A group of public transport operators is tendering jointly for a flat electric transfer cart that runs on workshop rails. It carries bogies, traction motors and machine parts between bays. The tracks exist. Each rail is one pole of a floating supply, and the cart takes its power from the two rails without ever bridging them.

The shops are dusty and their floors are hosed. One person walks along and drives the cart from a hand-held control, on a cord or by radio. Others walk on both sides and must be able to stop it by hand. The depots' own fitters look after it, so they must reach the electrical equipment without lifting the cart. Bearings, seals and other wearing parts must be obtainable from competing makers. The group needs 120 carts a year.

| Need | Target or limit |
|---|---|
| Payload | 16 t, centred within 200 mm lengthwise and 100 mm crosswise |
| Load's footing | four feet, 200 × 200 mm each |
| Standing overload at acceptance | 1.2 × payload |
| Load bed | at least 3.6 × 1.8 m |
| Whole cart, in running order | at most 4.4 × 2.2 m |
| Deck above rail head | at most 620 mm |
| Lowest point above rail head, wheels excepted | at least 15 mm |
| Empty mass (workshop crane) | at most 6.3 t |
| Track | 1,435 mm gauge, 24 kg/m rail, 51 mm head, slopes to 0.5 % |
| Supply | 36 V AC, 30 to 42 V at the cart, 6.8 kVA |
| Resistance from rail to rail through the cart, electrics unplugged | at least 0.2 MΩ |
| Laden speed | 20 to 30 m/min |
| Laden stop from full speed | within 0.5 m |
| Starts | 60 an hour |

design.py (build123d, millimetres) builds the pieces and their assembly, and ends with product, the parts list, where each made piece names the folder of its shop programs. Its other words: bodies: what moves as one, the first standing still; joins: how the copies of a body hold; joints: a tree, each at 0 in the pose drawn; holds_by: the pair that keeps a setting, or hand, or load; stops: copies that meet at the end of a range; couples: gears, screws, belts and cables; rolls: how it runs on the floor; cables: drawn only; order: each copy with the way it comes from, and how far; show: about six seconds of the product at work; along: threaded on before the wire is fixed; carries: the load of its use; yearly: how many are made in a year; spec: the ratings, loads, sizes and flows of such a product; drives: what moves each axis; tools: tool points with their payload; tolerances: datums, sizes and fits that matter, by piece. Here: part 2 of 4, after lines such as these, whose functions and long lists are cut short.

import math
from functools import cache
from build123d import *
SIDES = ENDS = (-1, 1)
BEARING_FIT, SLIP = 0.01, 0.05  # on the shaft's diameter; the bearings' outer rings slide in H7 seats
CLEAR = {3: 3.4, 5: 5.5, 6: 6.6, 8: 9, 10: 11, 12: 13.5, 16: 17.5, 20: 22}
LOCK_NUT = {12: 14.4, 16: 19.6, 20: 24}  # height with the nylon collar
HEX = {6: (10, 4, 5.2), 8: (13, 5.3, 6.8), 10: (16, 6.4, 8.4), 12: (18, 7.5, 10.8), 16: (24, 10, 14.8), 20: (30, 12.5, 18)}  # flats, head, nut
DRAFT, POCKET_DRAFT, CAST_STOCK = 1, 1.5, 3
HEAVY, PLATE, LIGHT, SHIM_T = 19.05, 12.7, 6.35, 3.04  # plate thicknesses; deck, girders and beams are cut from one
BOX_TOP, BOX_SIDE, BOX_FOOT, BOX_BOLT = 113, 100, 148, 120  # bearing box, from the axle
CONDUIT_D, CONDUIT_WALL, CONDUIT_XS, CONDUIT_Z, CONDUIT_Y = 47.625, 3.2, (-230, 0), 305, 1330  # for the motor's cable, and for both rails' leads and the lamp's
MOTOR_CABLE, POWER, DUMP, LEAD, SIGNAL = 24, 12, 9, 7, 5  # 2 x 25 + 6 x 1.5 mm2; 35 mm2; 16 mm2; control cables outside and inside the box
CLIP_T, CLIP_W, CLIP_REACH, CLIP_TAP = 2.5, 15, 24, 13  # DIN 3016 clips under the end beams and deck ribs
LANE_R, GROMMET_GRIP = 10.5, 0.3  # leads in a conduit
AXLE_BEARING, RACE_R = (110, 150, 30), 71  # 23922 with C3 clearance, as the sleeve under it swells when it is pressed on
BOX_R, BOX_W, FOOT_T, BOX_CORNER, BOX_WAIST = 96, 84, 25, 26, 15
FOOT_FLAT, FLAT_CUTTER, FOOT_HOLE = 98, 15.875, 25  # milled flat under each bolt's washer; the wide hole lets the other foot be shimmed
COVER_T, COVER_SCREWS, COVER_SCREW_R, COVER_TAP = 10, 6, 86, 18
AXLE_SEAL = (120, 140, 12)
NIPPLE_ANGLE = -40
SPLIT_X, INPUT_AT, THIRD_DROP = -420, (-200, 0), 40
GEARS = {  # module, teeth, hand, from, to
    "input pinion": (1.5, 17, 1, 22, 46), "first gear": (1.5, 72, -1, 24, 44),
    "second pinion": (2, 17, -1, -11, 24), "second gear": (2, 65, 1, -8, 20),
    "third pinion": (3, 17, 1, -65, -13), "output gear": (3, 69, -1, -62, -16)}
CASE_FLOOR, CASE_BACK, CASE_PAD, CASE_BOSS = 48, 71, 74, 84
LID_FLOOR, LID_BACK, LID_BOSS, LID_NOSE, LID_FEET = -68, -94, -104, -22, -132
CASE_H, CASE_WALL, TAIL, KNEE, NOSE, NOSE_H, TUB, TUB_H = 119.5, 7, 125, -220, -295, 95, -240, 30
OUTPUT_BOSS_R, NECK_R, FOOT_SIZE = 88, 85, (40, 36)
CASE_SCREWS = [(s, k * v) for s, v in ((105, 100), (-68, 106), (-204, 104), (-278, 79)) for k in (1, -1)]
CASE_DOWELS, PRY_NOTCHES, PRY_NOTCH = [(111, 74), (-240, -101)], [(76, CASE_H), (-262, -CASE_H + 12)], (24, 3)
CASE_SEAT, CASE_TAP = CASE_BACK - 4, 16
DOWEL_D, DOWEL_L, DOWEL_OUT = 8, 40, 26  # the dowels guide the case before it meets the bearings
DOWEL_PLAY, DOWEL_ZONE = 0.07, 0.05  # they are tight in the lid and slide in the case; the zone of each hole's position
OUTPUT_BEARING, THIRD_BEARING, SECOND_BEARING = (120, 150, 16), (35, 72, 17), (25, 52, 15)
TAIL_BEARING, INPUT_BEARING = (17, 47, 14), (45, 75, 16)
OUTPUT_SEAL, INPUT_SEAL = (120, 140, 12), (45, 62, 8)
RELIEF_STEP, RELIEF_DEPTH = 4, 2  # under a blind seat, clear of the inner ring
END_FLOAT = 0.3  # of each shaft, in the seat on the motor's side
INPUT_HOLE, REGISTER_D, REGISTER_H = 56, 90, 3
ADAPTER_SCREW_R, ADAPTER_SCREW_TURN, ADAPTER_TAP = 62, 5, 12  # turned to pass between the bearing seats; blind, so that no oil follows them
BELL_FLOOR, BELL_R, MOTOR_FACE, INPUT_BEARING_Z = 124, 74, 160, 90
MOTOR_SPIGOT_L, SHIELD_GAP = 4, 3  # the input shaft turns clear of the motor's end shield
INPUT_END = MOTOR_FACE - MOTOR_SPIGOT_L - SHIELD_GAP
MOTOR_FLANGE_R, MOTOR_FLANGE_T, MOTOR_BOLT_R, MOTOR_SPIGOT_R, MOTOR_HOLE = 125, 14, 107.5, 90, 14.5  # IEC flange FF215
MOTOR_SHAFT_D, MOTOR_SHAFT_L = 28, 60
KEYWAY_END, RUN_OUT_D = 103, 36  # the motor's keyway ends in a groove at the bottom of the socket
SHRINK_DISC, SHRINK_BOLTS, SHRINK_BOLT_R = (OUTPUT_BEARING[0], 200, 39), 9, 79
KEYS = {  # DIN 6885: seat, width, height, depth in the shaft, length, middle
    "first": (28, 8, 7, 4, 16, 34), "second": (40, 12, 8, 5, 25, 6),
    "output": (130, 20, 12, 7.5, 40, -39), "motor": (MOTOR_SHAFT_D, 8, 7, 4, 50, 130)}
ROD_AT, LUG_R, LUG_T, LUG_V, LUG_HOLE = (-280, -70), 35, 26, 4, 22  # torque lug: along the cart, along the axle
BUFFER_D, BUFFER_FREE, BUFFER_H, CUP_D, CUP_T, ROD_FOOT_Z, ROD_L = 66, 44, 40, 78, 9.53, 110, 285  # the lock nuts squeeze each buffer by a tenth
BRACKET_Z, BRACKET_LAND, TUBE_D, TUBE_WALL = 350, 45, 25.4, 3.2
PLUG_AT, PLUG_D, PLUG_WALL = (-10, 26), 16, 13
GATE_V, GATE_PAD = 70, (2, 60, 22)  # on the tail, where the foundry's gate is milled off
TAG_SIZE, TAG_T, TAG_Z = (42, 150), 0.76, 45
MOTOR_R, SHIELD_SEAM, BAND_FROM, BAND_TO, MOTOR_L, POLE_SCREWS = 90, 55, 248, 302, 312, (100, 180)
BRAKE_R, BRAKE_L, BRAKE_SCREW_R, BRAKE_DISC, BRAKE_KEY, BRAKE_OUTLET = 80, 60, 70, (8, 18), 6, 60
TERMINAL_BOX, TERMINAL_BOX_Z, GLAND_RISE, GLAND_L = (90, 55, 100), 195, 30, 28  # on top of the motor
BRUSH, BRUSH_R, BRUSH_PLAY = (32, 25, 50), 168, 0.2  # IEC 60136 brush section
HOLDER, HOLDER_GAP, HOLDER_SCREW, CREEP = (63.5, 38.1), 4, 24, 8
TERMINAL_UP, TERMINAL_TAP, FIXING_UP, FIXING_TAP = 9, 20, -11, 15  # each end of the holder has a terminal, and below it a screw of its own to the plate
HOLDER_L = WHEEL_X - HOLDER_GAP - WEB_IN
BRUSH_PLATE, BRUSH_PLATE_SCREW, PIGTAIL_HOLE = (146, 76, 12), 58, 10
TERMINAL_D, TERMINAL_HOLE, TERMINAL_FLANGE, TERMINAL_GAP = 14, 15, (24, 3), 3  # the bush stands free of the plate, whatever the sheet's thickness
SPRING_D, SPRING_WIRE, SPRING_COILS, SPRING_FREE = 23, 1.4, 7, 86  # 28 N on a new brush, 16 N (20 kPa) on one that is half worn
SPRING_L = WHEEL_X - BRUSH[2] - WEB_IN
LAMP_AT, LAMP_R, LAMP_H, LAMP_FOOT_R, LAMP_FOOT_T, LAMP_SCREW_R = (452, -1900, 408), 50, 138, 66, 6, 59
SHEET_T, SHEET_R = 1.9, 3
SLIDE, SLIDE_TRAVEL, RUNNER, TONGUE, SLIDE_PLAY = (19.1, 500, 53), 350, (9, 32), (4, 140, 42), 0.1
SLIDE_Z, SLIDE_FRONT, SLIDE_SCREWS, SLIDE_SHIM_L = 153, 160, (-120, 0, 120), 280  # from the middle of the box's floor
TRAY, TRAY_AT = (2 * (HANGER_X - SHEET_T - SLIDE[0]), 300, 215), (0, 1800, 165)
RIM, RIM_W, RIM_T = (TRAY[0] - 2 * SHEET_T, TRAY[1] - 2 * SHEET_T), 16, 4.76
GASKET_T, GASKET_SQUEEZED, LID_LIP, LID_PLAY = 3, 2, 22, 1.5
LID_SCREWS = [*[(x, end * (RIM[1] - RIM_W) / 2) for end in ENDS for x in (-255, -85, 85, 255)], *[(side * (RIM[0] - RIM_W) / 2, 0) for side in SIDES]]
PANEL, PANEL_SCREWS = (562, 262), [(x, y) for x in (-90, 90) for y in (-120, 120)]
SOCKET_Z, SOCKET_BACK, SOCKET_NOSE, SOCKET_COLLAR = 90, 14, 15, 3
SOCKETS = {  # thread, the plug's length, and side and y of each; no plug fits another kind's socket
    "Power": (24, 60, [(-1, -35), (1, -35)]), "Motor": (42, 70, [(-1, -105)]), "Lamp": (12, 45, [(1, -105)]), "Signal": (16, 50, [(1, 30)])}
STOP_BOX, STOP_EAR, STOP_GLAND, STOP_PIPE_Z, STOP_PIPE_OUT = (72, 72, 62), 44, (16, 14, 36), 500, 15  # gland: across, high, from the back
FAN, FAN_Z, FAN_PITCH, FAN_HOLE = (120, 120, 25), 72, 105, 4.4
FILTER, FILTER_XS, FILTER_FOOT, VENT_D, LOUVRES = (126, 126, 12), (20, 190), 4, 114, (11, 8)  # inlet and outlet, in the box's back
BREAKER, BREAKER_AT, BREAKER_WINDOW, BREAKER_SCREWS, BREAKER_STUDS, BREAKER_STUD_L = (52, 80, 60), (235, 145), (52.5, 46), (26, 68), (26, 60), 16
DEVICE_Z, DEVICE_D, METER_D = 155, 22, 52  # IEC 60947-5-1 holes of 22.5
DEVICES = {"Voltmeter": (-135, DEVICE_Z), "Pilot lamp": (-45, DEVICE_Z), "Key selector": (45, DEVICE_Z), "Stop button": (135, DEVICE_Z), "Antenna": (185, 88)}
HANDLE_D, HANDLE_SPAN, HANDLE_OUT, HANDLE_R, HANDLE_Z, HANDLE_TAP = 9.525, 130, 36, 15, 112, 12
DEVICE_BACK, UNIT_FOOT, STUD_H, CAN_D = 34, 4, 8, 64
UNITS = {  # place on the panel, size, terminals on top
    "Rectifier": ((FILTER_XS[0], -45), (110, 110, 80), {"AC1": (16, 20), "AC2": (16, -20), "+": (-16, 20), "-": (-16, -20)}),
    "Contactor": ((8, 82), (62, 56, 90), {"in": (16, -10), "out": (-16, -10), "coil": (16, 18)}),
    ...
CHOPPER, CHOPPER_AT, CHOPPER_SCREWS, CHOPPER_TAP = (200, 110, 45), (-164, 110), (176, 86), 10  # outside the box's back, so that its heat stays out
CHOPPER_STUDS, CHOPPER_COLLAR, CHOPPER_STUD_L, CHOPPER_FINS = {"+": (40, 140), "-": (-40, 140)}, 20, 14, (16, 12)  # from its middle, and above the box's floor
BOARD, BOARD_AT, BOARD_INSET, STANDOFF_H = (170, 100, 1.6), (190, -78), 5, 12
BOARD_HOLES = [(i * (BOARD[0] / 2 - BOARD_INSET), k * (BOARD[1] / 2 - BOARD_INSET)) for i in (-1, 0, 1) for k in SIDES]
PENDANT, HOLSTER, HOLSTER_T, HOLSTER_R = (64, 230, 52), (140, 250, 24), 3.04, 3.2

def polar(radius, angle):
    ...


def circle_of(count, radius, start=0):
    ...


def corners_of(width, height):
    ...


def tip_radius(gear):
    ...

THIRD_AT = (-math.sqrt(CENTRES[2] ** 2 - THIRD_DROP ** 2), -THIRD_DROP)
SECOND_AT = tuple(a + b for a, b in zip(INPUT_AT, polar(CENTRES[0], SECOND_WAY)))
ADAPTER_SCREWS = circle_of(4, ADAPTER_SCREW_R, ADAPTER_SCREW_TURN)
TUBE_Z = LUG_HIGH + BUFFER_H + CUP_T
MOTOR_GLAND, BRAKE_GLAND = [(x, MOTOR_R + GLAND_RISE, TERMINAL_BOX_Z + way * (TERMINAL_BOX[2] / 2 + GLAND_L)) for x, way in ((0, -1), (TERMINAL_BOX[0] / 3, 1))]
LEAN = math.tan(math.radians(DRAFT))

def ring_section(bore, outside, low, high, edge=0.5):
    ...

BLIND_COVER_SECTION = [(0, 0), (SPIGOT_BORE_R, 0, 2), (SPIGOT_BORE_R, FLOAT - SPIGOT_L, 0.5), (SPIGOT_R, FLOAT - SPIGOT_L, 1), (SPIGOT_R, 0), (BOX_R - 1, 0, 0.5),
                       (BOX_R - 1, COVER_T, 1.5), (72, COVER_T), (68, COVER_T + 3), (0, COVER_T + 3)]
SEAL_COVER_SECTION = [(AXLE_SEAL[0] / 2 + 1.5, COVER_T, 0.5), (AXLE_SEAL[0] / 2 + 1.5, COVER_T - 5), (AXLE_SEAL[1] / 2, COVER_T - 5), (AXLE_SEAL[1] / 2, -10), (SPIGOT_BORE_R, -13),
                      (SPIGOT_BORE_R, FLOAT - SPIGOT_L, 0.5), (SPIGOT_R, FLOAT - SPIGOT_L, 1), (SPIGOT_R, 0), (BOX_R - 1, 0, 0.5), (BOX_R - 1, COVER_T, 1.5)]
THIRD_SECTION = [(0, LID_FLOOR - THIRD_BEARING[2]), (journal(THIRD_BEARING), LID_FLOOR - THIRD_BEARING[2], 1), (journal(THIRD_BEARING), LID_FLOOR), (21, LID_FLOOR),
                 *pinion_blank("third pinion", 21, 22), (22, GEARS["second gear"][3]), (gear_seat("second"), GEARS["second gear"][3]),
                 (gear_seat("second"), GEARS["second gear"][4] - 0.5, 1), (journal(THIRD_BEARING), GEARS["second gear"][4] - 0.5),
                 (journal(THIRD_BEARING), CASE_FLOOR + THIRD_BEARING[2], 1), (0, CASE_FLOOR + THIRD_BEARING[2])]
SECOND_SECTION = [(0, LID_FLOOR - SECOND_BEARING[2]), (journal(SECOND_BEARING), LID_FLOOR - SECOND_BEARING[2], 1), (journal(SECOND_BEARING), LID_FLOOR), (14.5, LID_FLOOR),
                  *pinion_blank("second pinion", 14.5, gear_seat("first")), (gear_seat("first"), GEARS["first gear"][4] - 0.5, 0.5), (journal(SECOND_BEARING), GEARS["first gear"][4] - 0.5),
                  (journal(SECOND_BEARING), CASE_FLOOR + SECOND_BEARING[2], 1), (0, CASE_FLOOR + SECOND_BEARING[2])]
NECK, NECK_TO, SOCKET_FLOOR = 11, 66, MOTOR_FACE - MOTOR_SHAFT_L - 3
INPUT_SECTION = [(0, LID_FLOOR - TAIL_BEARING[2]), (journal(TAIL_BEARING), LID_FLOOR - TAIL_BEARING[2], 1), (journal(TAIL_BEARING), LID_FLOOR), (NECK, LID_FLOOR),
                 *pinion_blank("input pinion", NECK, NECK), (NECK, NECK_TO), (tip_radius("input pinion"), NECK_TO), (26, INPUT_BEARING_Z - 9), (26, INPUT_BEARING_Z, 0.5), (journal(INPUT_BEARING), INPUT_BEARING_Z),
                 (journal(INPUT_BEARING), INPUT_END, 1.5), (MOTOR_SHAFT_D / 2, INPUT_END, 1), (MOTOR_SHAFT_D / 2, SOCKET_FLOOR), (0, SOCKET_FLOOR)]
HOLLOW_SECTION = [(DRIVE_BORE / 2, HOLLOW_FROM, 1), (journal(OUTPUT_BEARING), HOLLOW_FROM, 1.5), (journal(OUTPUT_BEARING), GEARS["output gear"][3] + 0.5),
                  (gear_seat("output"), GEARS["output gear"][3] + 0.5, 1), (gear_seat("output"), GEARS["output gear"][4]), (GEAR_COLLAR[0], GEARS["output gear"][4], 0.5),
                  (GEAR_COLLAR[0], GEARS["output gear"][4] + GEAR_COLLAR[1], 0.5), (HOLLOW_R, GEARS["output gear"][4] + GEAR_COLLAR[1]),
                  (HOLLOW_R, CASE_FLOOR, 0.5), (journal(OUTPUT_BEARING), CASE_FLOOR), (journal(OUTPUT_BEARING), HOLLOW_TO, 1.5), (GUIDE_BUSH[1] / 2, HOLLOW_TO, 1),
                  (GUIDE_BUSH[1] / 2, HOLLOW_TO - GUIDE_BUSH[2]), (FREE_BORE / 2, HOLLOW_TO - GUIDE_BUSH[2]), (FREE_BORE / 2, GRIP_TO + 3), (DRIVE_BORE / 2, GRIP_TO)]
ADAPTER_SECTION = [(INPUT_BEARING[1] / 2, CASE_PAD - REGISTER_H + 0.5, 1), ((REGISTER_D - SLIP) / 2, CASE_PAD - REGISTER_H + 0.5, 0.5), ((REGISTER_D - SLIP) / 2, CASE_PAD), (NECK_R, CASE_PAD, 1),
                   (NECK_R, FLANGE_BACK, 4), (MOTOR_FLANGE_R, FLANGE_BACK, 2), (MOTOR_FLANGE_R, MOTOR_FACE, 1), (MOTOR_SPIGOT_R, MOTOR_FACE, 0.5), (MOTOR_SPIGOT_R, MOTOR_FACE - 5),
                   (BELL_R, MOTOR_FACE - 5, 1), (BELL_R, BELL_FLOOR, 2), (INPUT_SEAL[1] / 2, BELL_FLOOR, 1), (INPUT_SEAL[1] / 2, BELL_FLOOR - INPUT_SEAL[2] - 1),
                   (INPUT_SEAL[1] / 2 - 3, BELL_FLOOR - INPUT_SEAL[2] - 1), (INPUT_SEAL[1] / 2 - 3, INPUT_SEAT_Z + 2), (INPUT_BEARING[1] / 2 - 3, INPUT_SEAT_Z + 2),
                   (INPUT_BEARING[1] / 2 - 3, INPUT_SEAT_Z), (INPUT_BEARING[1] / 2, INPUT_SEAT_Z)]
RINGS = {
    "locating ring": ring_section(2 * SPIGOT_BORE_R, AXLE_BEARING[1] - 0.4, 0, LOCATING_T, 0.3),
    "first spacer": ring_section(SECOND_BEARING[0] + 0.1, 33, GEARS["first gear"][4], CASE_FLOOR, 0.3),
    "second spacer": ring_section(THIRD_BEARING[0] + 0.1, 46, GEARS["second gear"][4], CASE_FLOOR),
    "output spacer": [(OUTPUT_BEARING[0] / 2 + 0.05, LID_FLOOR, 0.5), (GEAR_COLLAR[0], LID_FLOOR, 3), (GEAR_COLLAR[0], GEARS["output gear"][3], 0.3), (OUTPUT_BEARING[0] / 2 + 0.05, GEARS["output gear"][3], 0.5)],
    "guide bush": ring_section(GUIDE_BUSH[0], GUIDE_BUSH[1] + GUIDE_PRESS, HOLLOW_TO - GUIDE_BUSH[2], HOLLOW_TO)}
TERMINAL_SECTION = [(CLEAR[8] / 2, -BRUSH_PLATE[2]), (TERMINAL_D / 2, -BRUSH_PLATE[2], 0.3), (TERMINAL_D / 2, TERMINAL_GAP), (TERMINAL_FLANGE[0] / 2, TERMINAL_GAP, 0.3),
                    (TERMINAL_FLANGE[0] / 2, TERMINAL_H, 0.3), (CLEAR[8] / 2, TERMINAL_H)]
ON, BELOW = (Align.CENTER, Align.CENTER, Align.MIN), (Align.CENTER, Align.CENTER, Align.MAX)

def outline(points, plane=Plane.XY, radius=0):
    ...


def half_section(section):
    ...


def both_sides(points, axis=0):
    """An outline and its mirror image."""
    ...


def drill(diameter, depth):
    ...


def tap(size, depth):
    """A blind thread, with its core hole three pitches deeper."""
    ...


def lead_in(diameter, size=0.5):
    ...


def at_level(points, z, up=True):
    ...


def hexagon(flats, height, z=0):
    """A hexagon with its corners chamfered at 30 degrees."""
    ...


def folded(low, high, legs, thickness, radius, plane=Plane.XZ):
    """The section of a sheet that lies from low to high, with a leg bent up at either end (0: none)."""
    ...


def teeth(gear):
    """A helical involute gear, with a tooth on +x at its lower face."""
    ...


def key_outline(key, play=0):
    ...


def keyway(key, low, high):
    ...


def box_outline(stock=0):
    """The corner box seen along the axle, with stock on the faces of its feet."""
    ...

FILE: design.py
def foot_flats():
    under, inside, end = BOX_TOP - FOOT_T - FLAT_CUTTER / 2, FOOT_T - BOX_SIDE + FLAT_CUTTER / 2, BOX_FOOT + FLAT_CUTTER
    return [((end, under), (FOOT_FLAT, under)), ((inside, -end), (inside, -FOOT_FLAT))]


def make_bearing_box():
    with BuildPart() as part:
        extrude(box_outline(CAST_STOCK), BOX_W / 2, both=True, taper=DRAFT)
        for x, y, w, h in ((0, BOX_TOP + 10, 400, 20), (-BOX_SIDE - 10, 0, 20, 400)):  # the two seats
            with Locations((x, y)):
                Box(w, h, BOX_W, mode=Mode.SUBTRACT)
        for at, turn in (((BOX_BOLT, BOX_TOP - FOOT_T, 0), (90, 0, 0)), ((FOOT_T - BOX_SIDE, -BOX_BOLT, 0), (0, 90, 0))):
            with Locations(Location(at, turn)):
                drill(FOOT_HOLE, FOOT_T)
        with BuildSketch():
            for start, stop in foot_flats():
                SlotCenterPoint(start, stop, FLAT_CUTTER)
        extrude(amount=BOX_W, both=True, mode=Mode.SUBTRACT)
        Hole(AXLE_BEARING[1] / 2)
        for side in SIDES:
            with at_level([(0, 0)], side * BOX_W / 2, side > 0):
                lead_in(AXLE_BEARING[1], 1)
            with at_level(circle_of(COVER_SCREWS, COVER_SCREW_R), side * BOX_W / 2, side > 0):
                tap(8, COVER_TAP)
        with Locations(nipple_place()):  # grease way to the bearing's groove
            drill(6, 9)
            drill(5, BOX_R - AXLE_BEARING[1] / 2 + 2)
    return part.part


def nipple_place():
    return Plane((*polar(BOX_R, NIPPLE_ANGLE), 0), x_dir=(0, 0, 1), z_dir=(*polar(1, NIPPLE_ANGLE), 0)).location


def cover(section):
    with BuildPart() as part:
        revolve(half_section(section), Axis.Z)
        with PolarLocations(COVER_SCREW_R, COVER_SCREWS):
            Hole(CLEAR[8] / 2)
    return part.part


def make_blind_cover():
    return cover(BLIND_COVER_SECTION)


def make_seal_cover():
    return cover(SEAL_COVER_SECTION)


def ring(name):
    with BuildPart() as part:
        revolve(half_section(RINGS[name]), Axis.Z)
    return part.part


def make_locating_ring():  # two of them hold one bearing of each axle; the other floats
    return ring("locating ring")


# ================================================================ reducer
CASE_OUTLINE = both_sides([(TAIL, CASE_H), (KNEE, CASE_H), (NOSE, NOSE_H)], 1)
TUB_OUTLINE = both_sides([(TAIL, CASE_H), (KNEE, CASE_H), (TUB, TUB_H)], 1)
FEET = [(s, k * (CASE_H - FOOT_SIZE[1] / 2)) for s in (KNEE + FOOT_SIZE[0] / 2, TAIL - FOOT_SIZE[0] / 2) for k in SIDES]
CASE_SEATS = [(THIRD_AT, THIRD_BEARING), (SECOND_AT, SECOND_BEARING)]
LID_SEATS = [*CASE_SEATS, (INPUT_AT, TAIL_BEARING)]
CASE_CORNER, SUMP_CORNER, SUMP_FILLET, BOSS_FILLET = 12, 10, 4, 2.5
SUMP_H = CASE_H - CASE_WALL
SUMP = [(-60, 96), (-76, 96), (-92, SUMP_H), (-178, SUMP_H)]  # round the gears and the screws' bosses
CASE_SUMP = both_sides([(SUMP_H, 48), (54, CASE_H - PLUG_WALL), (-50, CASE_H - PLUG_WALL), *SUMP, (-194, 91), (-250, 88), (NOSE + 11, 56)], 1)
LID_SUMP = both_sides([(SUMP_H, 48), (48, SUMP_H), (-44, SUMP_H), *SUMP, (-214, 70), (TUB + 11, 26)], 1)
GEAR_ROOM = 3  # the cored wall is milled back to this round the two large gears, in one set-up with their bearings' seats: place, radius, depth
LID_ROOMS = [(at, tip_radius(gear) + GEAR_ROOM, GEAR_ROOM - GEARS[gear][3]) for gear, at in (("output gear", (0, 0)), ("second gear", THIRD_AT))]
CASE_ROOMS = [(THIRD_AT, tip_radius("second gear") + GEAR_ROOM, GEAR_ROOM + GEARS["second gear"][4])]


def sump(points, floor, stock=0):
    """The cored room of one half."""
    way = math.copysign(1, floor)
    with BuildPart() as part:
        extrude(outline(points, Plane.XY.offset(-way * stock), SUMP_CORNER), abs(floor) + stock, dir=(0, 0, way), taper=POCKET_DRAFT)
        fillet(part.faces().sort_by(Axis((0, 0, 0), (0, 0, way)))[-1].edges(), SUMP_FILLET)
    return part.part


def gate_pad(way, stock):
    proud, width, height = GATE_PAD
    with BuildPart() as part:
        with BuildSketch(Plane.XY.offset(-way * stock)):
            with Locations((TAIL, GATE_V)):
                Rectangle(2 * (proud + CAST_STOCK), width)
        extrude(amount=height + stock, dir=(0, 0, way), taper=3)
        split(bisect_by=Plane.YZ.offset(TAIL + proud + stock), keep=Keep.BOTTOM)
    return part.part


def case_casting(stock=0):
    """The outside of the motor's half as cast, with so much stock on its joint and bosses."""
    joint = Plane.XY.offset(-stock)
    with BuildPart() as part:
        extrude(outline(CASE_OUTLINE, joint, CASE_CORNER), CASE_BACK + stock, dir=(0, 0, 1), taper=DRAFT)
        fillet(part.edges().group_by(Axis.Z)[-1], 3)
        for at, radius, top in (((0, 0), OUTPUT_BOSS_R, CASE_BOSS), (INPUT_AT, NECK_R + 1, CASE_PAD)):
            with Locations((*at, CASE_BACK)):
                Cone(radius + (top - CASE_BACK) / 10, radius - stock / 10, top + stock - CASE_BACK, align=ON)
        fillet(part.edges().filter_by_position(Axis.Z, CASE_BACK - 0.1, CASE_BACK + 0.1).filter_by(lambda edge: edge.is_closed), BOSS_FILLET)
        add(gate_pad(1, stock))
    return part.part


def lid_casting(stock=0):
    """The outside of the wheel's half as cast, with its four feet and the torque lug."""
    joint = Plane.XY.offset(stock)
    with BuildPart() as part:
        extrude(outline(TUB_OUTLINE, joint, CASE_CORNER), stock - LID_BACK, dir=(0, 0, -1), taper=DRAFT)
        extrude(outline(CASE_OUTLINE, joint, CASE_CORNER), stock - LID_NOSE, dir=(0, 0, -1), taper=DRAFT)
        with BuildSketch(Plane.XY.offset(LID_BACK)) as feet:
            with Locations(*FEET):
                RectangleRounded(FOOT_SIZE[0] + 2 * LID_BACK * LEAN - 1, FOOT_SIZE[1] + 2 * LID_BACK * LEAN - 1, CASE_CORNER - 2)
        extrude(feet.sketch, LID_BACK - LID_FEET, dir=(0, 0, -1), taper=2 * DRAFT)
        fillet(part.edges().group_by(Axis.Z)[0], 4)
        with Locations((0, 0, LID_BOSS - stock)):
            Cone(OUTPUT_BOSS_R - stock / 10, OUTPUT_BOSS_R + 1, LID_BACK - LID_BOSS + stock, align=ON)
        fillet(part.edges().filter_by_position(Axis.Z, LID_BACK - 0.1, LID_BACK + 0.1).filter_by(lambda edge: edge.is_closed), BOSS_FILLET)
        add([lug(stock), gate_pad(-1, stock)])
    return part.part


def lug(stock):
    front, low = ROD_AT[0] - LUG_R, ROD_AT[1] - LUG_R
    with BuildPart() as part:
        with BuildSketch(Plane.XZ.offset(-LUG_V)) as sketch:
            Polygon((front - 2, stock), (front, low), (TUB + 6, low), (TUB + 20, LID_BACK + 1), (TUB + 20, stock), align=None)
            fillet(sketch.vertices().sort_by_distance((front, low, 0))[0], LUG_R)
        extrude(amount=LUG_T, both=True)
        wide, narrow = LUG_T / 2 - ROD_AT[1] * LEAN, LUG_T / 2 - LUG_R * LEAN
        extrude(outline([(LUG_V + y, z) for y, z in both_sides([(wide, stock), (narrow, low)])], Plane.YZ), -2 * front, both=True, mode=Mode.INTERSECT)
    return part.part


def seat_hole(bearing, spare=0, blind=True):
    drill(bearing[1], bearing[2] + spare)
    Cone(bearing[1] / 2, bearing[1] / 2 + 2, 2, mode=Mode.SUBTRACT)  # lead-in
    if blind:
        drill(bearing[1] - 2 * RELIEF_STEP, bearing[2] + RELIEF_DEPTH)


def plug_places():
    """Breather and filler on top, drain underneath, and on the tail a level plug, which keeps the first stage 15 deep in oil. All seal in their threads."""
    return [*[Plane((PLUG_AT[0], way * CASE_H, PLUG_AT[1]), x_dir=(1, 0, 0), z_dir=(0, way, 0)).location for way in (1, -1)], Location((TAIL, PLUG_D / 2, PLUG_AT[1]), (0, 90, 0))]


def make_reducer_case():  # its milled joints with lid and adapter take flange sealant; the sump holds 2.4 l of oil
    with BuildPart() as part:
        add(case_casting())
        add(sump(CASE_SUMP, CASE_FLOOR), mode=Mode.SUBTRACT)
        for at, radius, depth in CASE_ROOMS:
            with at_level([at], 0, False):
                drill(2 * radius, depth)
        for at, bearing in CASE_SEATS:
            with at_level([at], CASE_FLOOR, False):
                seat_hole(bearing, END_FLOAT)
        with at_level([(0, 0)], CASE_FLOOR, False):
            seat_hole(OUTPUT_BEARING, END_FLOAT, blind=False)
        with Locations((0, 0, CASE_BOSS)):
            drill(OUTPUT_SEAL[1], CASE_BOSS - CASE_FLOOR)
            lead_in(OUTPUT_SEAL[1], 1)
        with Locations((*INPUT_AT, CASE_PAD)):
            drill(REGISTER_D, REGISTER_H)
            lead_in(REGISTER_D)
            drill(INPUT_HOLE, CASE_PAD - CASE_FLOOR)
            with Locations(*ADAPTER_SCREWS):
                tap(8, ADAPTER_TAP)
        with at_level(CASE_SCREWS, CASE_BACK):
            drill(CLEAR[10], CASE_BACK)
            drill(18, CASE_BACK - CASE_SEAT)
        with at_level(CASE_DOWELS, 0, False):
            drill(DOWEL_D + DOWEL_PLAY, DOWEL_OUT + 2)
            lead_in(DOWEL_D + DOWEL_PLAY)
        with at_level(PRY_NOTCHES, 0, False):
            drill(*PRY_NOTCH)
        with Locations(*plug_places()):
            drill(PLUG_D, PLUG_WALL + 3)
    return part.part


def make_reducer_lid():
    with BuildPart() as part:
        add(lid_casting())
        add(sump(LID_SUMP, LID_FLOOR), mode=Mode.SUBTRACT)
        for at, radius, depth in LID_ROOMS:
            with at_level([at], 0):
                drill(2 * radius, depth)
        for at, bearing in LID_SEATS:
            with at_level([at], LID_FLOOR):
                seat_hole(bearing)
        with Locations((0, 0, LID_FLOOR)):
            seat_hole(OUTPUT_BEARING, blind=False)
        with at_level([(0, 0)], LID_BOSS, False):
            drill(OUTPUT_SEAL[1], LID_FLOOR - LID_BOSS)
            lead_in(OUTPUT_SEAL[1], 1)
        with at_level(CASE_SCREWS[:-2], 0):
            tap(10, CASE_TAP + 2)
        with at_level(CASE_SCREWS[-2:], 0):
            drill(10, -LID_NOSE)
        with at_level(CASE_DOWELS, 0):
            drill(DOWEL_D, DOWEL_L - DOWEL_OUT + 2)
            lead_in(DOWEL_D)
        with Locations((ROD_AT[0], LUG_V, ROD_AT[1])):
            Cylinder(LUG_HOLE / 2, 2 * LUG_T, rotation=(90, 0, 0), mode=Mode.SUBTRACT)
    return part.part


def make_motor_adapter():
    with BuildPart() as part:
        revolve(half_section(ADAPTER_SECTION), Axis.Z)
        with at_level(ADAPTER_SCREWS, BELL_FLOOR):
            drill(CLEAR[8], BELL_FLOOR - CASE_PAD)
        with at_level(circle_of(4, MOTOR_BOLT_R, 45), MOTOR_FACE):
            drill(CLEAR[12], MOTOR_FLANGE_T)
    return part.part


def pinion_shaft(section, gear):
    low, high = GEARS[gear][3:]
    with BuildPart() as part:
        revolve(half_section(section), Axis.Z)
        with Locations((0, 0, low)):
            Cylinder(tip_radius(gear) + 1, high - low, align=ON, mode=Mode.SUBTRACT)
        add(teeth(gear))
    return part.part


def make_input_shaft():  # its socket takes the motor's shaft
    with BuildPart() as part:
        add(pinion_shaft(INPUT_SECTION, "input pinion"))
        with Locations((0, 0, KEYWAY_END)):
            drill(RUN_OUT_D, KEYWAY_END - SOCKET_FLOOR)
        keyway("motor", KEYWAY_END, INPUT_END)
    return part.part


def make_second_shaft():
    with BuildPart() as part:
        add(pinion_shaft(SECOND_SECTION, "second pinion"))
        extrude(key_outline("first"), 10, mode=Mode.SUBTRACT)
    return part.part


def make_third_shaft():
    with BuildPart() as part:
        add(pinion_shaft(THIRD_SECTION, "third pinion"))
        extrude(key_outline("second"), 10, mode=Mode.SUBTRACT)
    return part.part


def make_hollow_shaft():
    with BuildPart() as part:
        revolve(half_section(HOLLOW_SECTION), Axis.Z)
        extrude(key_outline("output"), 10, mode=Mode.SUBTRACT)
    return part.part

def gear_wheel(gear, key):
    low, high = GEARS[gear][3:]
    with BuildPart() as part:
        add(teeth(gear))
        Hole(KEYS[key][0] / 2, 100)
        for z in (low, high):
            with at_level([(0, 0)], z, z == high):
                lead_in(KEYS[key][0], 1)
        keyway(key, low, high)
    return part.part


def make_first_gear():
    return gear_wheel("first gear", "first")


def make_second_gear():
    return gear_wheel("second gear", "second")


def make_output_gear():
    return gear_wheel("output gear", "output")


def make_first_spacer():
    return ring("first spacer")


def make_second_spacer():
    return ring("second spacer")


def make_output_spacer():
    return ring("output spacer")


def make_guide_bush():  # leads the hollow shaft along the axle and steadies its free end, without steel on steel
    return ring("guide bush")


def make_rating_plate():
    with BuildPart() as part:
        with BuildSketch():
            RectangleRounded(*TAG_SIZE, 3)
        extrude(amount=TAG_T / 2, both=True)
    return part.part


def make_buffer_washer():
    with BuildPart() as part:
        Cylinder(CUP_D / 2, CUP_T)
        Hole(CLEAR[16] / 2)
    return part.part


def make_rod_tube():
    with BuildPart() as part:
        Cylinder(TUBE_D / 2, BRACKET_Z - TUBE_Z, align=ON)
        Hole(TUBE_D / 2 - TUBE_WALL)
    return part.part


# ================================================================ pickup and electrical box
HOLDER_THREADS = [((side * HOLDER_SCREW, up), size, depth) for up, size, depth in ((TERMINAL_UP, 8, TERMINAL_TAP), (FIXING_UP, 6, FIXING_TAP)) for side in SIDES]


def make_brush_holder():
    with BuildPart() as part:
        Box(*HOLDER, HOLDER_L, align=ON)
        Box(BRUSH[0], BRUSH[1], HOLDER_L, align=ON, mode=Mode.SUBTRACT)
        for at, size, depth in HOLDER_THREADS:
            with at_level([at], 0, False):
                tap(size, depth)
    return part.part


BRUSH_PLATE_HOLES = [((0, 0), PIGTAIL_HOLE), *[((side * x, up), diameter) for side in SIDES
                     for x, up, diameter in ((HOLDER_SCREW, TERMINAL_UP, TERMINAL_HOLE), (HOLDER_SCREW, FIXING_UP, CLEAR[6]), (BRUSH_PLATE_SCREW, 0, CLEAR[8]))]]


def make_brush_plate():
    with BuildPart() as part:
        with BuildSketch():
            RectangleRounded(*BRUSH_PLATE[:2], 8)
            for at, diameter in BRUSH_PLATE_HOLES:
                with Locations(at):
                    Circle(diameter / 2, mode=Mode.SUBTRACT)
        extrude(amount=BRUSH_PLATE[2] / 2, both=True)
    return part.part


def make_terminal_bush():  # takes the current and the screw's force from the lug to the holder, so that neither passes through laminate or thread; it clamps nothing else
    with BuildPart() as part:
        revolve(half_section(TERMINAL_SECTION), Axis.Z)
    return part.part


def make_brush_spring():
    with BuildPart() as part:
        Cylinder(SPRING_D / 2, SPRING_L, align=ON)
        Hole(SPRING_D / 2 - SPRING_WIRE)
    return part.part


def box_side(side, y, z, inside=False):
    """On the box's left or right wall, z pointing away from the sheet."""
    return Location((side * (TRAY[0] / 2 - SHEET_T * inside), y, z), (0, -90 * side if inside else 90 * side, 0))


def make_box_tray():  # a drawer that runs out plugged in, until its lid is clear of the deck; its corners are welded shut, and the beads left off
    width, depth, height = TRAY
    bend = SHEET_T + SHEET_R
    with BuildPart() as part:
        extrude(folded(-width / 2, width / 2, (height, height), SHEET_T, SHEET_R), depth / 2 - bend, both=True)
        extrude(folded(-depth / 2, depth / 2, (height, height), SHEET_T, SHEET_R, Plane.YZ), width / 2 - bend, both=True)
        with Locations(*[(0, end * (depth - SHEET_T) / 2, bend + 2) for end in ENDS]):  # front and back close the corners
            Box(width, SHEET_T, height - bend - 2, align=ON)
        with Locations(*[(side * (width - SHEET_T) / 2, 0, bend + 2) for side in SIDES]):
            Box(SHEET_T, depth - 2 * SHEET_T - 0.6, height - bend - 2, align=ON)
        with BuildSketch(Plane.XZ.offset(-depth / 2)):  # front
            for name, at in DEVICES.items():
                with Locations(at):
                    Circle(DEVICE_HEADS[name][0] / 2 + 0.25)
            with Locations(BREAKER_AT):
                Rectangle(*BREAKER_WINDOW)
                with GridLocations(*BREAKER_SCREWS, 2, 2):
                    Circle(CLEAR[3] / 2)
            with Locations(*[(side * HANDLE_SPAN / 2, HANDLE_Z) for side in SIDES]):
                Circle(CLEAR[5] / 2)
        extrude(amount=SHEET_T, mode=Mode.SUBTRACT)
        with BuildSketch(Plane.XZ.offset(depth / 2)):  # back
            for x, screw_hole in zip(FILTER_XS, (6, FAN_HOLE)):
                with Locations((x, FAN_Z)):
                    Circle(VENT_D / 2)
                    with GridLocations(FAN_PITCH, FAN_PITCH, 2, 2):
                        Circle(screw_hole / 2)
            with Locations(CHOPPER_AT), GridLocations(*CHOPPER_SCREWS, 2, 2):
                Circle(CLEAR[5] / 2)
            with Locations(*[(CHOPPER_AT[0] + x, z) for x, z in CHOPPER_STUDS.values()]):
                Circle(CHOPPER_COLLAR / 2 + 0.5)
        extrude(amount=-SHEET_T, mode=Mode.SUBTRACT)
        for diameter, _, places in SOCKETS.values():  # sides
            with Locations(*[box_side(side, y, SOCKET_Z) for side, y in places]):
                drill(diameter + 0.5, SHEET_T)
        with Locations(*[box_side(side, y, SLIDE_Z) for side in SIDES for y in SLIDE_SCREWS]):
            drill(CLEAR[6], SHEET_T)
        with at_level(PANEL_SCREWS, SHEET_T):
            drill(CLEAR[6], SHEET_T)
    return part.part


def rim_frame(thickness, hole):
    with BuildPart() as part:
        with BuildSketch():
            Rectangle(*RIM)
            RectangleRounded(RIM[0] - 2 * RIM_W, RIM[1] - 2 * RIM_W, 3, mode=Mode.SUBTRACT)
            with Locations(*LID_SCREWS):
                Circle(hole / 2, mode=Mode.SUBTRACT)
        extrude(amount=thickness / 2, both=True)
    return part.part


def make_box_rim():  # welded into the tray's mouth
    return rim_frame(RIM_T, 5)


def make_lid_gasket():  # self-adhesive closed-cell sponge, drawn free; the lid squeezes it by a third
    return rim_frame(GASKET_T, CLEAR[5])


def make_box_lid():  # z runs down from its top
    width, depth = (size / 2 + LID_PLAY + SHEET_T for size in TRAY[:2])
    bend = SHEET_T + SHEET_R
    with BuildPart() as part:
        extrude(folded(-width, width, (LID_LIP, LID_LIP), SHEET_T, SHEET_R), depth - bend, both=True)
        extrude(folded(-depth, depth, (LID_LIP, LID_LIP), SHEET_T, SHEET_R, Plane.YZ), width - bend, both=True)
        with at_level(LID_SCREWS, SHEET_T):
            drill(CLEAR[5], SHEET_T)
    return part.part


def unit_screws(name):
    (x, y), size, _ = UNITS[name]
    return [(x + side * (size[0] / 2 + 8), y) for side in SIDES]


UNIT_SCREWS = [at for name in UNITS for at in unit_screws(name)]
STANDOFFS = [(BOARD_AT[0] + x, BOARD_AT[1] + y) for x, y in BOARD_HOLES]


def make_mounting_panel():
    with BuildPart() as part:
        with BuildSketch():
            RectangleRounded(*PANEL, 6)
            for size, places in ((6, PANEL_SCREWS), (5, UNIT_SCREWS), (3, STANDOFFS)):
                with Locations(*places):
                    Circle(size / 2, mode=Mode.SUBTRACT)
        extrude(amount=LIGHT / 2, both=True)
    return part.part


def make_handle():
    with BuildPart() as part:
        with BuildLine(Plane.XZ):
            FilletPolyline(*both_sides([(-HANDLE_SPAN / 2, 0), (-HANDLE_SPAN / 2, HANDLE_OUT)]), radius=HANDLE_R)
        with BuildSketch():
            with Locations((-HANDLE_SPAN / 2, 0)):
                Circle(HANDLE_D / 2)
        sweep()
        with at_level([(side * HANDLE_SPAN / 2, 0) for side in SIDES], 0, False):
            tap(5, HANDLE_TAP)
    return part.part


def make_relay_board():
    with BuildPart() as part:
        Box(*BOARD, align=ON)
        with Locations(*BOARD_HOLES):
            Hole(1.6)
    return part.part


# ================================================================ bought units
def make_motor_stator():  # z from the flange's face
    with BuildPart() as part:
        revolve(half_section([(15, -MOTOR_SPIGOT_L), (MOTOR_SPIGOT_R - SLIP / 2, -MOTOR_SPIGOT_L, 1), (MOTOR_SPIGOT_R - SLIP / 2, 0), (MOTOR_FLANGE_R, 0, 1), (MOTOR_FLANGE_R, MOTOR_FLANGE_T, 2), (MOTOR_R, MOTOR_FLANGE_T, 3),
                              (MOTOR_R, SHIELD_SEAM - 1), (MOTOR_R - 1, SHIELD_SEAM), (MOTOR_R, SHIELD_SEAM + 1), (MOTOR_R, BAND_FROM), (MOTOR_R - 1, BAND_FROM), (MOTOR_R - 1, BAND_TO),
                              (MOTOR_R - 3, BAND_TO), (MOTOR_R - 3, MOTOR_L, 3), (12.5, MOTOR_L), (12.5, MOTOR_L - 24), (MOTOR_R - 10, MOTOR_L - 24), (MOTOR_R - 10, 22), (15, 22)]), Axis.Z)
        with BuildSketch(Plane.XY.offset(POLE_SCREWS[0] - 35)):  # four field poles
            with PolarLocations(64, 4, 45):
                Rectangle(36, 56)
            Circle(56, mode=Mode.SUBTRACT)
        extrude(amount=POLE_SCREWS[1] - POLE_SCREWS[0] + 70)
        for angle in range(45, 360, 90):  # pole screws
            with Locations(*[Plane((*polar(MOTOR_R - 2, angle), z), z_dir=(*polar(1, angle), 0)) for z in POLE_SCREWS]):
                Cylinder(8, 9, align=ON)
        width, height, length = TERMINAL_BOX
        with Locations(Location((0, MOTOR_R + height, TERMINAL_BOX_Z), (-90, 0, 0))):  # sealed terminal box for armature, field, thermal switch and brake
            Box(width, length, height + 12, align=BELOW)
            Box(width + 4, length + 4, 6, align=BELOW)
        for (x, y, z), diameter, up in ((MOTOR_GLAND, MOTOR_CABLE, False), (BRAKE_GLAND, LEAD, True)):
            with at_level([(x, y)], z, up):
                Cylinder(diameter / 2 + 6, GLAND_L, align=BELOW)
                drill(diameter, GLAND_L / 2)
        with at_level(circle_of(4, MOTOR_BOLT_R, 45), MOTOR_FLANGE_T):
            drill(MOTOR_HOLE, MOTOR_FLANGE_T)
        with at_level(circle_of(3, BRAKE_SCREW_R, 90), MOTOR_L):
            drill(6, 14)
    return part.part


def make_motor_band():  # covers the commutator's brushes; two screws draw it shut
    with BuildPart() as part:
        revolve(half_section(ring_section(2 * MOTOR_R - 2, 2 * MOTOR_R + 2, BAND_FROM, BAND_TO, 0.3)), Axis.Z)
        with Locations(Location((0, 0, (BAND_FROM + BAND_TO) / 2), (0, 0, 168))):
            with Locations(*[(MOTOR_R + 6, y, 0) for y in (-16, 16)]):
                Box(14, 8, 42)
            with Locations(*[(MOTOR_R + 8, 4, z) for z in (-11, 11)]):
                Cylinder(3, 60, rotation=(90, 0, 0))
            with Locations(*[(MOTOR_R + 8, 23, z) for z in (-11, 11)]):
                Cylinder(5.5, 6, rotation=(90, 0, 0))
    return part.part


def make_motor_rotor():  # shaft, armature and commutator
    shaft, core = (MOTOR_SHAFT_D - 0.02) / 2, (POLE_SCREWS[0] - 35, POLE_SCREWS[1] + 35)
    with BuildPart() as part:
        revolve(half_section([(0, -MOTOR_SHAFT_L), (shaft, -MOTOR_SHAFT_L, 1), (shaft, 0), (14.97, 0), (14.97, 22.1), (19, 22.1), (19, 50), (50, 50, 12), (50, core[0]), (55, core[0]), (55, core[1]),
                              (50, core[1]), (50, BAND_FROM - 12, 12), (38, BAND_FROM - 6), (38, MOTOR_L - 30), (16, MOTOR_L - 30), (16, MOTOR_L - 24.1), (12.47, MOTOR_L - 24.1), (12.47, MOTOR_L + 2), (10, MOTOR_L + 2),
                              (10, MOTOR_L + 30, 1), (0, MOTOR_L + 30)]), Axis.Z)
        with Locations((0, 0, -MOTOR_FACE)):
            add(make_key("motor"))
        with Locations((9.5, 0, MOTOR_L + 5)):  # key for the brake's hub
            Box(BRAKE_KEY, BRAKE_KEY - 0.02, 20, align=ON)
    return part.part


def make_brake_body():  # z from the motor's tail: friction plate, armature plate, magnet and hand release
    low, high = BRAKE_DISC
    with BuildPart() as part:
        revolve(half_section([(24, 0), (BRAKE_R + 4, 0), (BRAKE_R + 4, low - 0.1, 1), (24, low - 0.1)]), Axis.Z)
        revolve(half_section([(24, high + 0.1), (BRAKE_R - 2, high + 0.1), (BRAKE_R - 2, high + 10), (BRAKE_R, high + 10), (BRAKE_R, BRAKE_L, 3), (24, BRAKE_L)]), Axis.Z)
        with at_level(circle_of(3, BRAKE_SCREW_R, 90), 0):
            Cylinder(6, high + 2, align=ON)
        with Locations((0, BRAKE_R + 25, high + 26)):
            Cylinder(4, 60, rotation=(90, 0, 0))
        with Locations(Plane((*polar(BRAKE_R - 2, BRAKE_OUTLET), high + 26), z_dir=(*polar(1, BRAKE_OUTLET), 0))):  # lead's outlet
            Cylinder(6, 10, align=ON)
        with at_level(circle_of(3, BRAKE_SCREW_R, 90), BRAKE_L):
            drill(CLEAR[6], BRAKE_L)
    return part.part


def make_brake_disc():  # drawn released
    low, high = BRAKE_DISC
    with BuildPart() as part:
        revolve(half_section([(10, 3, 0.5), (20, 3), (20, low), (62, low), (62, high), (20, high), (20, 27), (10, 27, 0.5)]), Axis.Z)
        Box(13, BRAKE_KEY, BRAKE_L, align=(Align.MIN, Align.CENTER, Align.MIN), mode=Mode.SUBTRACT)
    return part.part


def make_bearing_ring(bearing, outer):  # the inner ring carries the balls, as a ridge in the outer ring's groove
    bore, outside, width = bearing
    middle, play = bore / 2 + 0.16 * (outside - bore), 0.05 * outer
    balls = [(middle + play, 0.3 * width - play), (middle + 2 + play, 0.3 * width - play), (middle + 2 + play, 0.7 * width + play), (middle + play, 0.7 * width + play)]
    rim = [(middle + play, 0.3), (outside / 2 - 3, 0.3), (outside / 2 - 3, 0), (outside / 2, 0, 0.8), (outside / 2, width, 0.8), (outside / 2 - 3, width), (outside / 2 - 3, width - 0.3), (middle + play, width - 0.3)]
    with BuildPart() as part:
        revolve(half_section([*rim, *balls[::-1]] if outer else [(bore / 2, 0, 0.8), (middle, 0), *balls, (middle, width), (bore / 2, width, 0.8)]), Axis.Z)
    return part.part


def make_roller_ring(outer):  # the inner ring carries the rollers, which swivel in the outer ring's sphere
    bore, outside, width = AXLE_BEARING
    with BuildPart() as part:
        if outer:
            revolve(half_section(ring_section(bore, outside, 0, width, 1.5)), Axis.Z)
        else:
            revolve(half_section(ring_section(bore, outside, 1.5, width - 1.5)), Axis.Z)
        with Locations((0, 0, width / 2)):
            Sphere(RACE_R + 0.05 * outer, mode=Mode.SUBTRACT if outer else Mode.INTERSECT)
        if not outer:
            revolve(half_section(ring_section(bore, AXLE_SEAL[0] + 3, 0, width, 1)), Axis.Z)
    return part.part


def make_lip_seal(seal):  # DIN 3760, the lip toward +z; rim and lip are drawn as they sit, squeezed
    bore, outside, width = seal
    with BuildPart() as part:
        revolve(half_section([(bore / 2 + 1, 0), (outside / 2, 0, 0.8), (outside / 2, width), (outside / 2 - 2, width), (outside / 2 - 2, 2.5), (bore / 2 + 3, 2.5),
                              (bore / 2 + 3, width - 2), (bore / 2, width - 2), (bore / 2, width - 3.5)]), Axis.Z)
    return part.part


def make_key(key):
    with BuildPart() as part:
        extrude(key_outline(key, 0.2), KEYS[key][2])
    return part.part


def make_shrink_disc():  # its bolts draw two rings on to a cone, which squeezes the hollow shaft on the axle
    bore, outside, width = SHRINK_DISC
    with BuildPart() as part:
        revolve(half_section(ring_section(bore, outside, 0, width, 1)), Axis.Z)
        revolve(half_section(ring_section(bore + 14, 2 * outside, width / 2 - 2, width / 2 + 2)), Axis.Z, mode=Mode.SUBTRACT)
        with at_level(circle_of(SHRINK_BOLTS, SHRINK_BOLT_R), 0, False):
            add(hexagon(*HEX[10][:2]))
            Cylinder(5, width, align=BELOW)
    return part.part


def make_buffer():
    with BuildPart() as part:
        revolve(half_section([(8.5, 0), (BUFFER_D / 2, 0, 2), (BUFFER_D / 2, BUFFER_H, 2), (8.5, BUFFER_H)]), Axis.Z)
    return part.part


def make_carbon_brush():
    with BuildPart() as part:
        Box(BRUSH[0] - BRUSH_PLAY, BRUSH[1] - BRUSH_PLAY, BRUSH[2], align=ON)
        chamfer(part.edges().filter_by(Axis.Z), 1)
    return part.part


def make_warning_lamp():  # hangs from its foot at z = 0
    with BuildPart() as part:
        Cylinder(LAMP_R, LAMP_H, align=BELOW)
        fillet(part.edges().sort_by(Axis.Z)[0], 14)
        Cylinder(LAMP_FOOT_R, LAMP_FOOT_T, align=BELOW)
        with Locations(*circle_of(3, LAMP_SCREW_R, 90)):
            drill(CLEAR[5], LAMP_FOOT_T)
    return part.part


def unit_fittings(name):
    """The foot and the terminals of a unit on the mounting panel."""
    _, (length, width, height), terminals = UNITS[name]
    Box(length + 32, min(width, 40), UNIT_FOOT, align=ON)
    with at_level([(side * (length / 2 + 8), 0) for side in SIDES], UNIT_FOOT):
        drill(CLEAR[5], UNIT_FOOT)
    with at_level(terminals.values(), height):
        Cylinder(6.5, STUD_H / 2, align=ON)
        Cylinder(3, STUD_H, align=ON)


def make_unit(name):
    length, width, height = UNITS[name][1]
    with BuildPart() as part:
        if name == "Capacitor":  # six cans between a foot and their bus bars
            with GridLocations(length / 3, width / 2, 3, 2):
                Cylinder(CAN_D / 2, height - 4, align=ON)
            with Locations((0, 0, height)), GridLocations(1, width / 2, 1, 2):
                Box(length - 20, 30, 4, align=BELOW)
        elif name == "Rectifier":  # the bridge on a finned sink
            Box(length, width, height - 22, align=ON)
            with Locations((0, 0, 8)), GridLocations(12, 1, 8, 1):
                Box(7, width, height - 40, align=ON, mode=Mode.SUBTRACT)
            with Locations((0, 0, height)):
                Box(54, 64, 22, align=BELOW)
        else:
            Box(length, width, height, align=ON)
            fillet(part.edges().filter_by(Axis.Z), 4)
        unit_fittings(name)
    return part.part


def make_chopper():  # z runs outward from the box's back, on which its gasket seals; its two studs pass the wall in insulating collars
    with BuildPart() as part:
        Box(*CHOPPER, align=ON)
        with Locations((0, 0, CHOPPER[2])), GridLocations(CHOPPER_FINS[1], 1, CHOPPER_FINS[0], 1):
            Box(CHOPPER_FINS[1] - 4, CHOPPER[1], CHOPPER[2] / 2, align=BELOW, mode=Mode.SUBTRACT)
        with Locations(*[(x, z - CHOPPER_AT[1]) for x, z in CHOPPER_STUDS.values()]):
            Cylinder(CHOPPER_COLLAR / 2, CHOPPER_STUD_L / 2, align=BELOW)
            Cylinder(3, CHOPPER_STUD_L, align=BELOW)
        with at_level(corners_of(*CHOPPER_SCREWS), 0, False):
            drill(5, CHOPPER_TAP)
    return part.part


def make_breaker():  # z runs inward from the back of the box's front; its toggle is the main switch
    with BuildPart() as part:
        Box(*BREAKER, align=ON)
        Box(BREAKER[0], BREAKER_WINDOW[1] - 1, 4, align=BELOW)
        Box(BREAKER[0] - 6, 8, 18, align=BELOW)
        with at_level(corners_of(*BREAKER_STUDS), BREAKER[2]):
            Cylinder(4, BREAKER_STUD_L, align=ON)
        with at_level(corners_of(*BREAKER_SCREWS), 0, False):
            drill(3, 6)
    return part.part


def make_fan():  # blows filtered air through the rectifier's fins, and keeps the box above the shop's pressure
    with BuildPart() as part:
        with BuildSketch():
            RectangleRounded(*FAN[:2], 4)
            Circle(FAN[0] / 2 - 2, mode=Mode.SUBTRACT)
            with Locations(*corners_of(FAN_PITCH, FAN_PITCH)):
                Circle(FAN_HOLE / 2, mode=Mode.SUBTRACT)
        extrude(amount=FAN[2])
        Cylinder(FAN[0] / 5, FAN[2], align=ON)
        with Locations((0, 0, FAN[2])), PolarLocations(FAN[0] / 3 + 1, 4):
            Box(FAN[0] / 3 - 3, 3, 3, align=BELOW)
        with Locations((0, 0, 11)), PolarLocations(FAN[0] / 3 - 2, 7):
            Box(FAN[0] / 4 + 2, 22, 1.2, rotation=(40, 0, 0))
    return part.part


def make_filter():  # louvres that shed water, with the mat behind them
    with BuildPart() as part:
        with BuildSketch():
            RectangleRounded(*FILTER[:2], 6)
        extrude(amount=FILTER[2])
        with Locations((0, 0, FILTER[2])), GridLocations(1, LOUVRES[1], 1, LOUVRES[0]):
            Box(FAN_PITCH - 15, LOUVRES[1] - 3, FILTER[2] / 2, align=BELOW, mode=Mode.SUBTRACT)
        with at_level(corners_of(FAN_PITCH, FAN_PITCH), FILTER[2]):
            drill(6, FILTER[2])
            drill(13, FILTER[2] - FILTER_FOOT)
    return part.part


def slide_tongue(length, play=0):
    with Locations((RUNNER[0] - TONGUE[0] / 2, SLIDE_FRONT - SLIDE[1] + (SLIDE[1] - SLIDE_TRAVEL - TONGUE[1]) / 2 + length / 2, 0)):
        Box(TONGUE[0] + 2 * play, length, TONGUE[2] + 2 * play, mode=Mode.SUBTRACT if play else Mode.ADD)


def make_slide_rail():  # x runs outward from the box's wall
    with BuildPart() as part:
        with Locations((SLIDE[0], SLIDE_FRONT, 0)):
            Box(SLIDE[0] - 3, *SLIDE[1:], align=(Align.MAX, Align.MAX, Align.CENTER))
        with Locations((0, SLIDE_FRONT, 0)):
            Box(RUNNER[0] + SLIDE_PLAY, SLIDE[1], RUNNER[1] + 2 * SLIDE_PLAY, align=(Align.MIN, Align.MAX, Align.CENTER), mode=Mode.SUBTRACT)
        slide_tongue(TONGUE[1] + SLIDE_TRAVEL, SLIDE_PLAY)
        with Locations(*[Location((SLIDE[0], y, 0), (0, 90, 0)) for y in SLIDE_SCREWS]):
            drill(6, SLIDE[0])
    return part.part


def make_slide_runner():  # locks shut and fully out, until the lever at its front is pressed
    with BuildPart() as part:
        with Locations((0, SLIDE_FRONT, 0)):
            Box(RUNNER[0], SLIDE[1], RUNNER[1], align=(Align.MIN, Align.MAX, Align.CENTER))
            Box(RUNNER[0], 20, RUNNER[1] / 3, align=(Align.MIN, Align.MIN, Align.CENTER))
        slide_tongue(TONGUE[1])
        with Locations(*[Location((RUNNER[0], y, 0), (0, 90, 0)) for y in SLIDE_SCREWS]):
            drill(6, RUNNER[0])
    return part.part


def make_socket(kind):  # the wall's face is z = 0
    radius = SOCKETS[kind][0] / 2
    with BuildPart() as part:
        revolve(half_section([(0, -SOCKET_BACK), (radius, -SOCKET_BACK, 1), (radius, 0), (radius + 4, 0), (radius + 4, SOCKET_COLLAR), (radius, SOCKET_COLLAR), (radius, SOCKET_NOSE, 1), (0, SOCKET_NOSE)]), Axis.Z)
    return part.part


def make_plug(kind):  # its coupling ring screws on the socket, and its tail clamps the lead
    radius, length = SOCKETS[kind][0] / 2, SOCKETS[kind][1]
    with BuildPart() as part:
        revolve(half_section([(0, SOCKET_NOSE + 1), (radius, SOCKET_NOSE + 1), (radius, SOCKET_COLLAR), (radius + 4, SOCKET_COLLAR, 1), (radius + 4, SOCKET_NOSE + 7, 1),
                              (radius, SOCKET_NOSE + 7), (radius, length, 2), (0, length)]), Axis.Z)
    return part.part


DEVICE_HEADS = {
    "Voltmeter": (METER_D, [(30, 0), (30, 6, 2), (25, 6), (25, 4), (0, 4)]),
    "Pilot lamp": (DEVICE_D, [(14.5, 0), (14.5, 5), (11, 5), (11, 14, 3), (0, 14)]),
    "Key selector": (DEVICE_D, [(14.5, 0), (14.5, 12, 2), (0, 12)]),
    "Stop button": (DEVICE_D, [(14.5, 0), (14.5, 10), (10, 10), (10, 20), (20, 20), (20, 32, 5), (0, 32)]),
    "Antenna": (DEVICE_D, [(24.5, 0), (23, 29, 8), (0, 29)])}


def make_device(name):  # the panel's face is z = 0
    diameter, head = DEVICE_HEADS[name]
    with BuildPart() as part:
        revolve(half_section([(0, -DEVICE_BACK), (diameter / 2 - 1.5, -DEVICE_BACK, 1), (diameter / 2 - 1.5, -12), (diameter / 2, -12), (diameter / 2, 0), *head]), Axis.Z)
        if name == "Key selector":
            Box(5, 22, 26, align=ON)
    return part.part


def make_stop_box():  # z from its back; the lead comes in by one gland and goes on by the other
    gland_d, gland_h, gland_z = STOP_GLAND
    with BuildPart() as part:
        Box(*STOP_BOX, align=ON)
        fillet(part.edges().filter_by(Axis.Z), 6)
        with BuildSketch():
            SlotCenterToCenter(2 * STOP_EAR, 16)
            with GridLocations(2 * STOP_EAR, 1, 2, 1):
                Circle(CLEAR[5] / 2, mode=Mode.SUBTRACT)
        extrude(amount=UNIT_FOOT)
        with Locations(*[Location((side * LANE_R, STOP_BOX[1] / 2 + gland_h, gland_z), (-90, 0, 0)) for side in SIDES]):
            Cylinder(gland_d / 2, gland_h, align=BELOW)
            drill(LEAD, gland_h)
    return part.part


def make_stop_head():
    with BuildPart() as part:
        revolve(half_section([(0, 0), *DEVICE_HEADS["Stop button"][1]]), Axis.Z)
    return part.part


def make_ring_nut(diameter):
    with BuildPart() as part:
        revolve(half_section([(diameter / 2, 0), (diameter / 2 + 4, 0), (diameter / 2 + 4, 6, 1), (diameter / 2, 6)]), Axis.Z)
    return part.part


def make_pendant():  # stop, speed knob, start, forward and reverse
    with BuildPart() as part:
        Box(*PENDANT, align=ON)
        fillet(part.edges().filter_by(Axis.Y), 6)
        for y, radius, height in ((84, 16, 20), (42, 11, 14), (0, 9, 7), (-42, 12, 7), (-84, 12, 7)):
            with Locations((0, y, PENDANT[2])):
                Cylinder(radius, height, align=ON)
    return part.part


# ================================================================ standard parts
def shank(size, length):
    edge = min(0.6, size * 0.12)
    revolve(half_section([(0, -length), (size / 2, -length, edge), (size / 2, 0), (0, 0)]), Axis.Z)


def make_bolt(size, length):
    with BuildPart() as part:
        add(hexagon(*HEX[size][:2]))
        shank(size, length)
    return part.part


def make_cap_screw(size, length):
    head, socket = {6: (10, 5), 8: (13, 6), 10: (16, 8)}[size]
    with BuildPart() as part:
        revolve(half_section([(0, 0), (head / 2, 0), (head / 2, size, size / 10), (0, size)]), Axis.Z)
        shank(size, length)
        with BuildSketch(Plane.XY.offset(size)):
            RegularPolygon(socket / 2, 6, major_radius=False)
        extrude(amount=-0.55 * size, mode=Mode.SUBTRACT)
    return part.part


def make_pan_screw(size, length):
    head, height = {3: (5.6, 2.4), 5: (9.5, 3.7), 5.5: (11, 4), 6: (12, 4.6)}[size]
    with BuildPart() as part:
        Cylinder(head / 2, height, align=ON)
        fillet(part.edges().sort_by(Axis.Z)[-1], height / 2)
        shank(size, length)
        with Locations(*[Location((0, 0, height), (0, 0, a)) for a in (0, 90)]):
            Box(head / 2, size / 5, height / 2, align=BELOW, mode=Mode.SUBTRACT)
    return part.part


def make_lock_nut(size):
    flats, _, height = HEX[size]
    with BuildPart() as part:
        add(hexagon(flats, height))
        with Locations((0, 0, height)):
            Cone(0.47 * flats, 0.4 * flats, LOCK_NUT[size] - height, align=ON)
        Hole(size / 2)
    return part.part


def make_washer(sizes):
    bore, outside, thickness = sizes
    with BuildPart() as part:
        Cylinder(outside / 2, thickness, align=ON)
        Hole(bore / 2)
    return part.part


def make_dowel(size, length):
    with BuildPart() as part:
        revolve(half_section([(0, 0), (size / 2, 0, size / 10), (size / 2, length, size / 10), (0, length)]), Axis.Z)
    return part.part


def make_rod():
    with BuildPart() as part:
        shank(16, ROD_L)
    return part.part


def make_nipple():
    with BuildPart() as part:
        add(hexagon(7, 3))
        revolve(half_section([(0, -5), (3, -5), (3, 1), (2, 3), (2, 6), (3.2, 6), (3.2, 9, 1), (0, 9)]), Axis.Z)
    return part.part


def make_breather():
    with BuildPart() as part:
        add(hexagon(19, 7))
        shank(PLUG_D, 12)
        revolve(half_section([(0, 7), (5, 7), (5, 11), (9, 11), (9, 20, 2), (0, 20)]), Axis.Z)
    return part.part


def make_drain_plug():  # DIN 906; its taper is drawn straight
    with BuildPart() as part:
        shank(PLUG_D, 10)
        with BuildSketch():
            RegularPolygon(4, 6, major_radius=False)
        extrude(amount=-5, mode=Mode.SUBTRACT)
    return part.part


def make_clip(diameter):  # hangs from z = 0, its screw toward +x
    with BuildPart() as part:
        with BuildSketch(Plane.XZ):
            Rectangle(CLIP_REACH + CLIP_W / 2, CLIP_T, align=(Align.MIN, Align.MAX))
            with Locations((0, -CLIP_T - diameter / 2)):
                Circle(diameter / 2 + CLIP_T)
                Circle(diameter / 2, mode=Mode.SUBTRACT)
        extrude(amount=CLIP_W / 2, both=True)
        with Locations((CLIP_REACH, 0)):
            drill(CLEAR[6], CLIP_T)
    return part.part


LANES = list(zip(circle_of(3, LANE_R, 90), (LEAD, POWER, POWER)))  # lamp and stops, left rail, right rail
STOP_LANES = [(at, LEAD) for at in circle_of(2, LANE_R)]


def make_grommet(holes):  # closes a conduit and keeps the leads off its edge
    bore = CONDUIT_D / 2 - CONDUIT_WALL + GROMMET_GRIP
    with BuildPart() as part:
        revolve(half_section([(0, -12), (bore, -12, 0.8), (bore, 0), (CONDUIT_D / 2 + 1, 0), (CONDUIT_D / 2 + 1, 4, 1.5), (0, 4)]), Axis.Z)
        for at, diameter in holes:
            with Locations(at):
                Hole(diameter / 2 + 0.5)
    return part.part


def make_standoff():
    with BuildPart() as part:
        add(hexagon(5.5, STANDOFF_H))
        shank(3, 5)
        with Locations((0, 0, STANDOFF_H)):
            drill(3, 7)
    return part.part


# ================================================================ places
def frame_at(origin, x_dir, z_dir):
    return Plane(origin, x_dir=x_dir, z_dir=z_dir).location


def lengthwise(x, end=1, z=0):
    """For an upright plate whose x points to that end of the cart."""
    return frame_at((x, 0, z), (0, end, 0), (end, 0, 0))
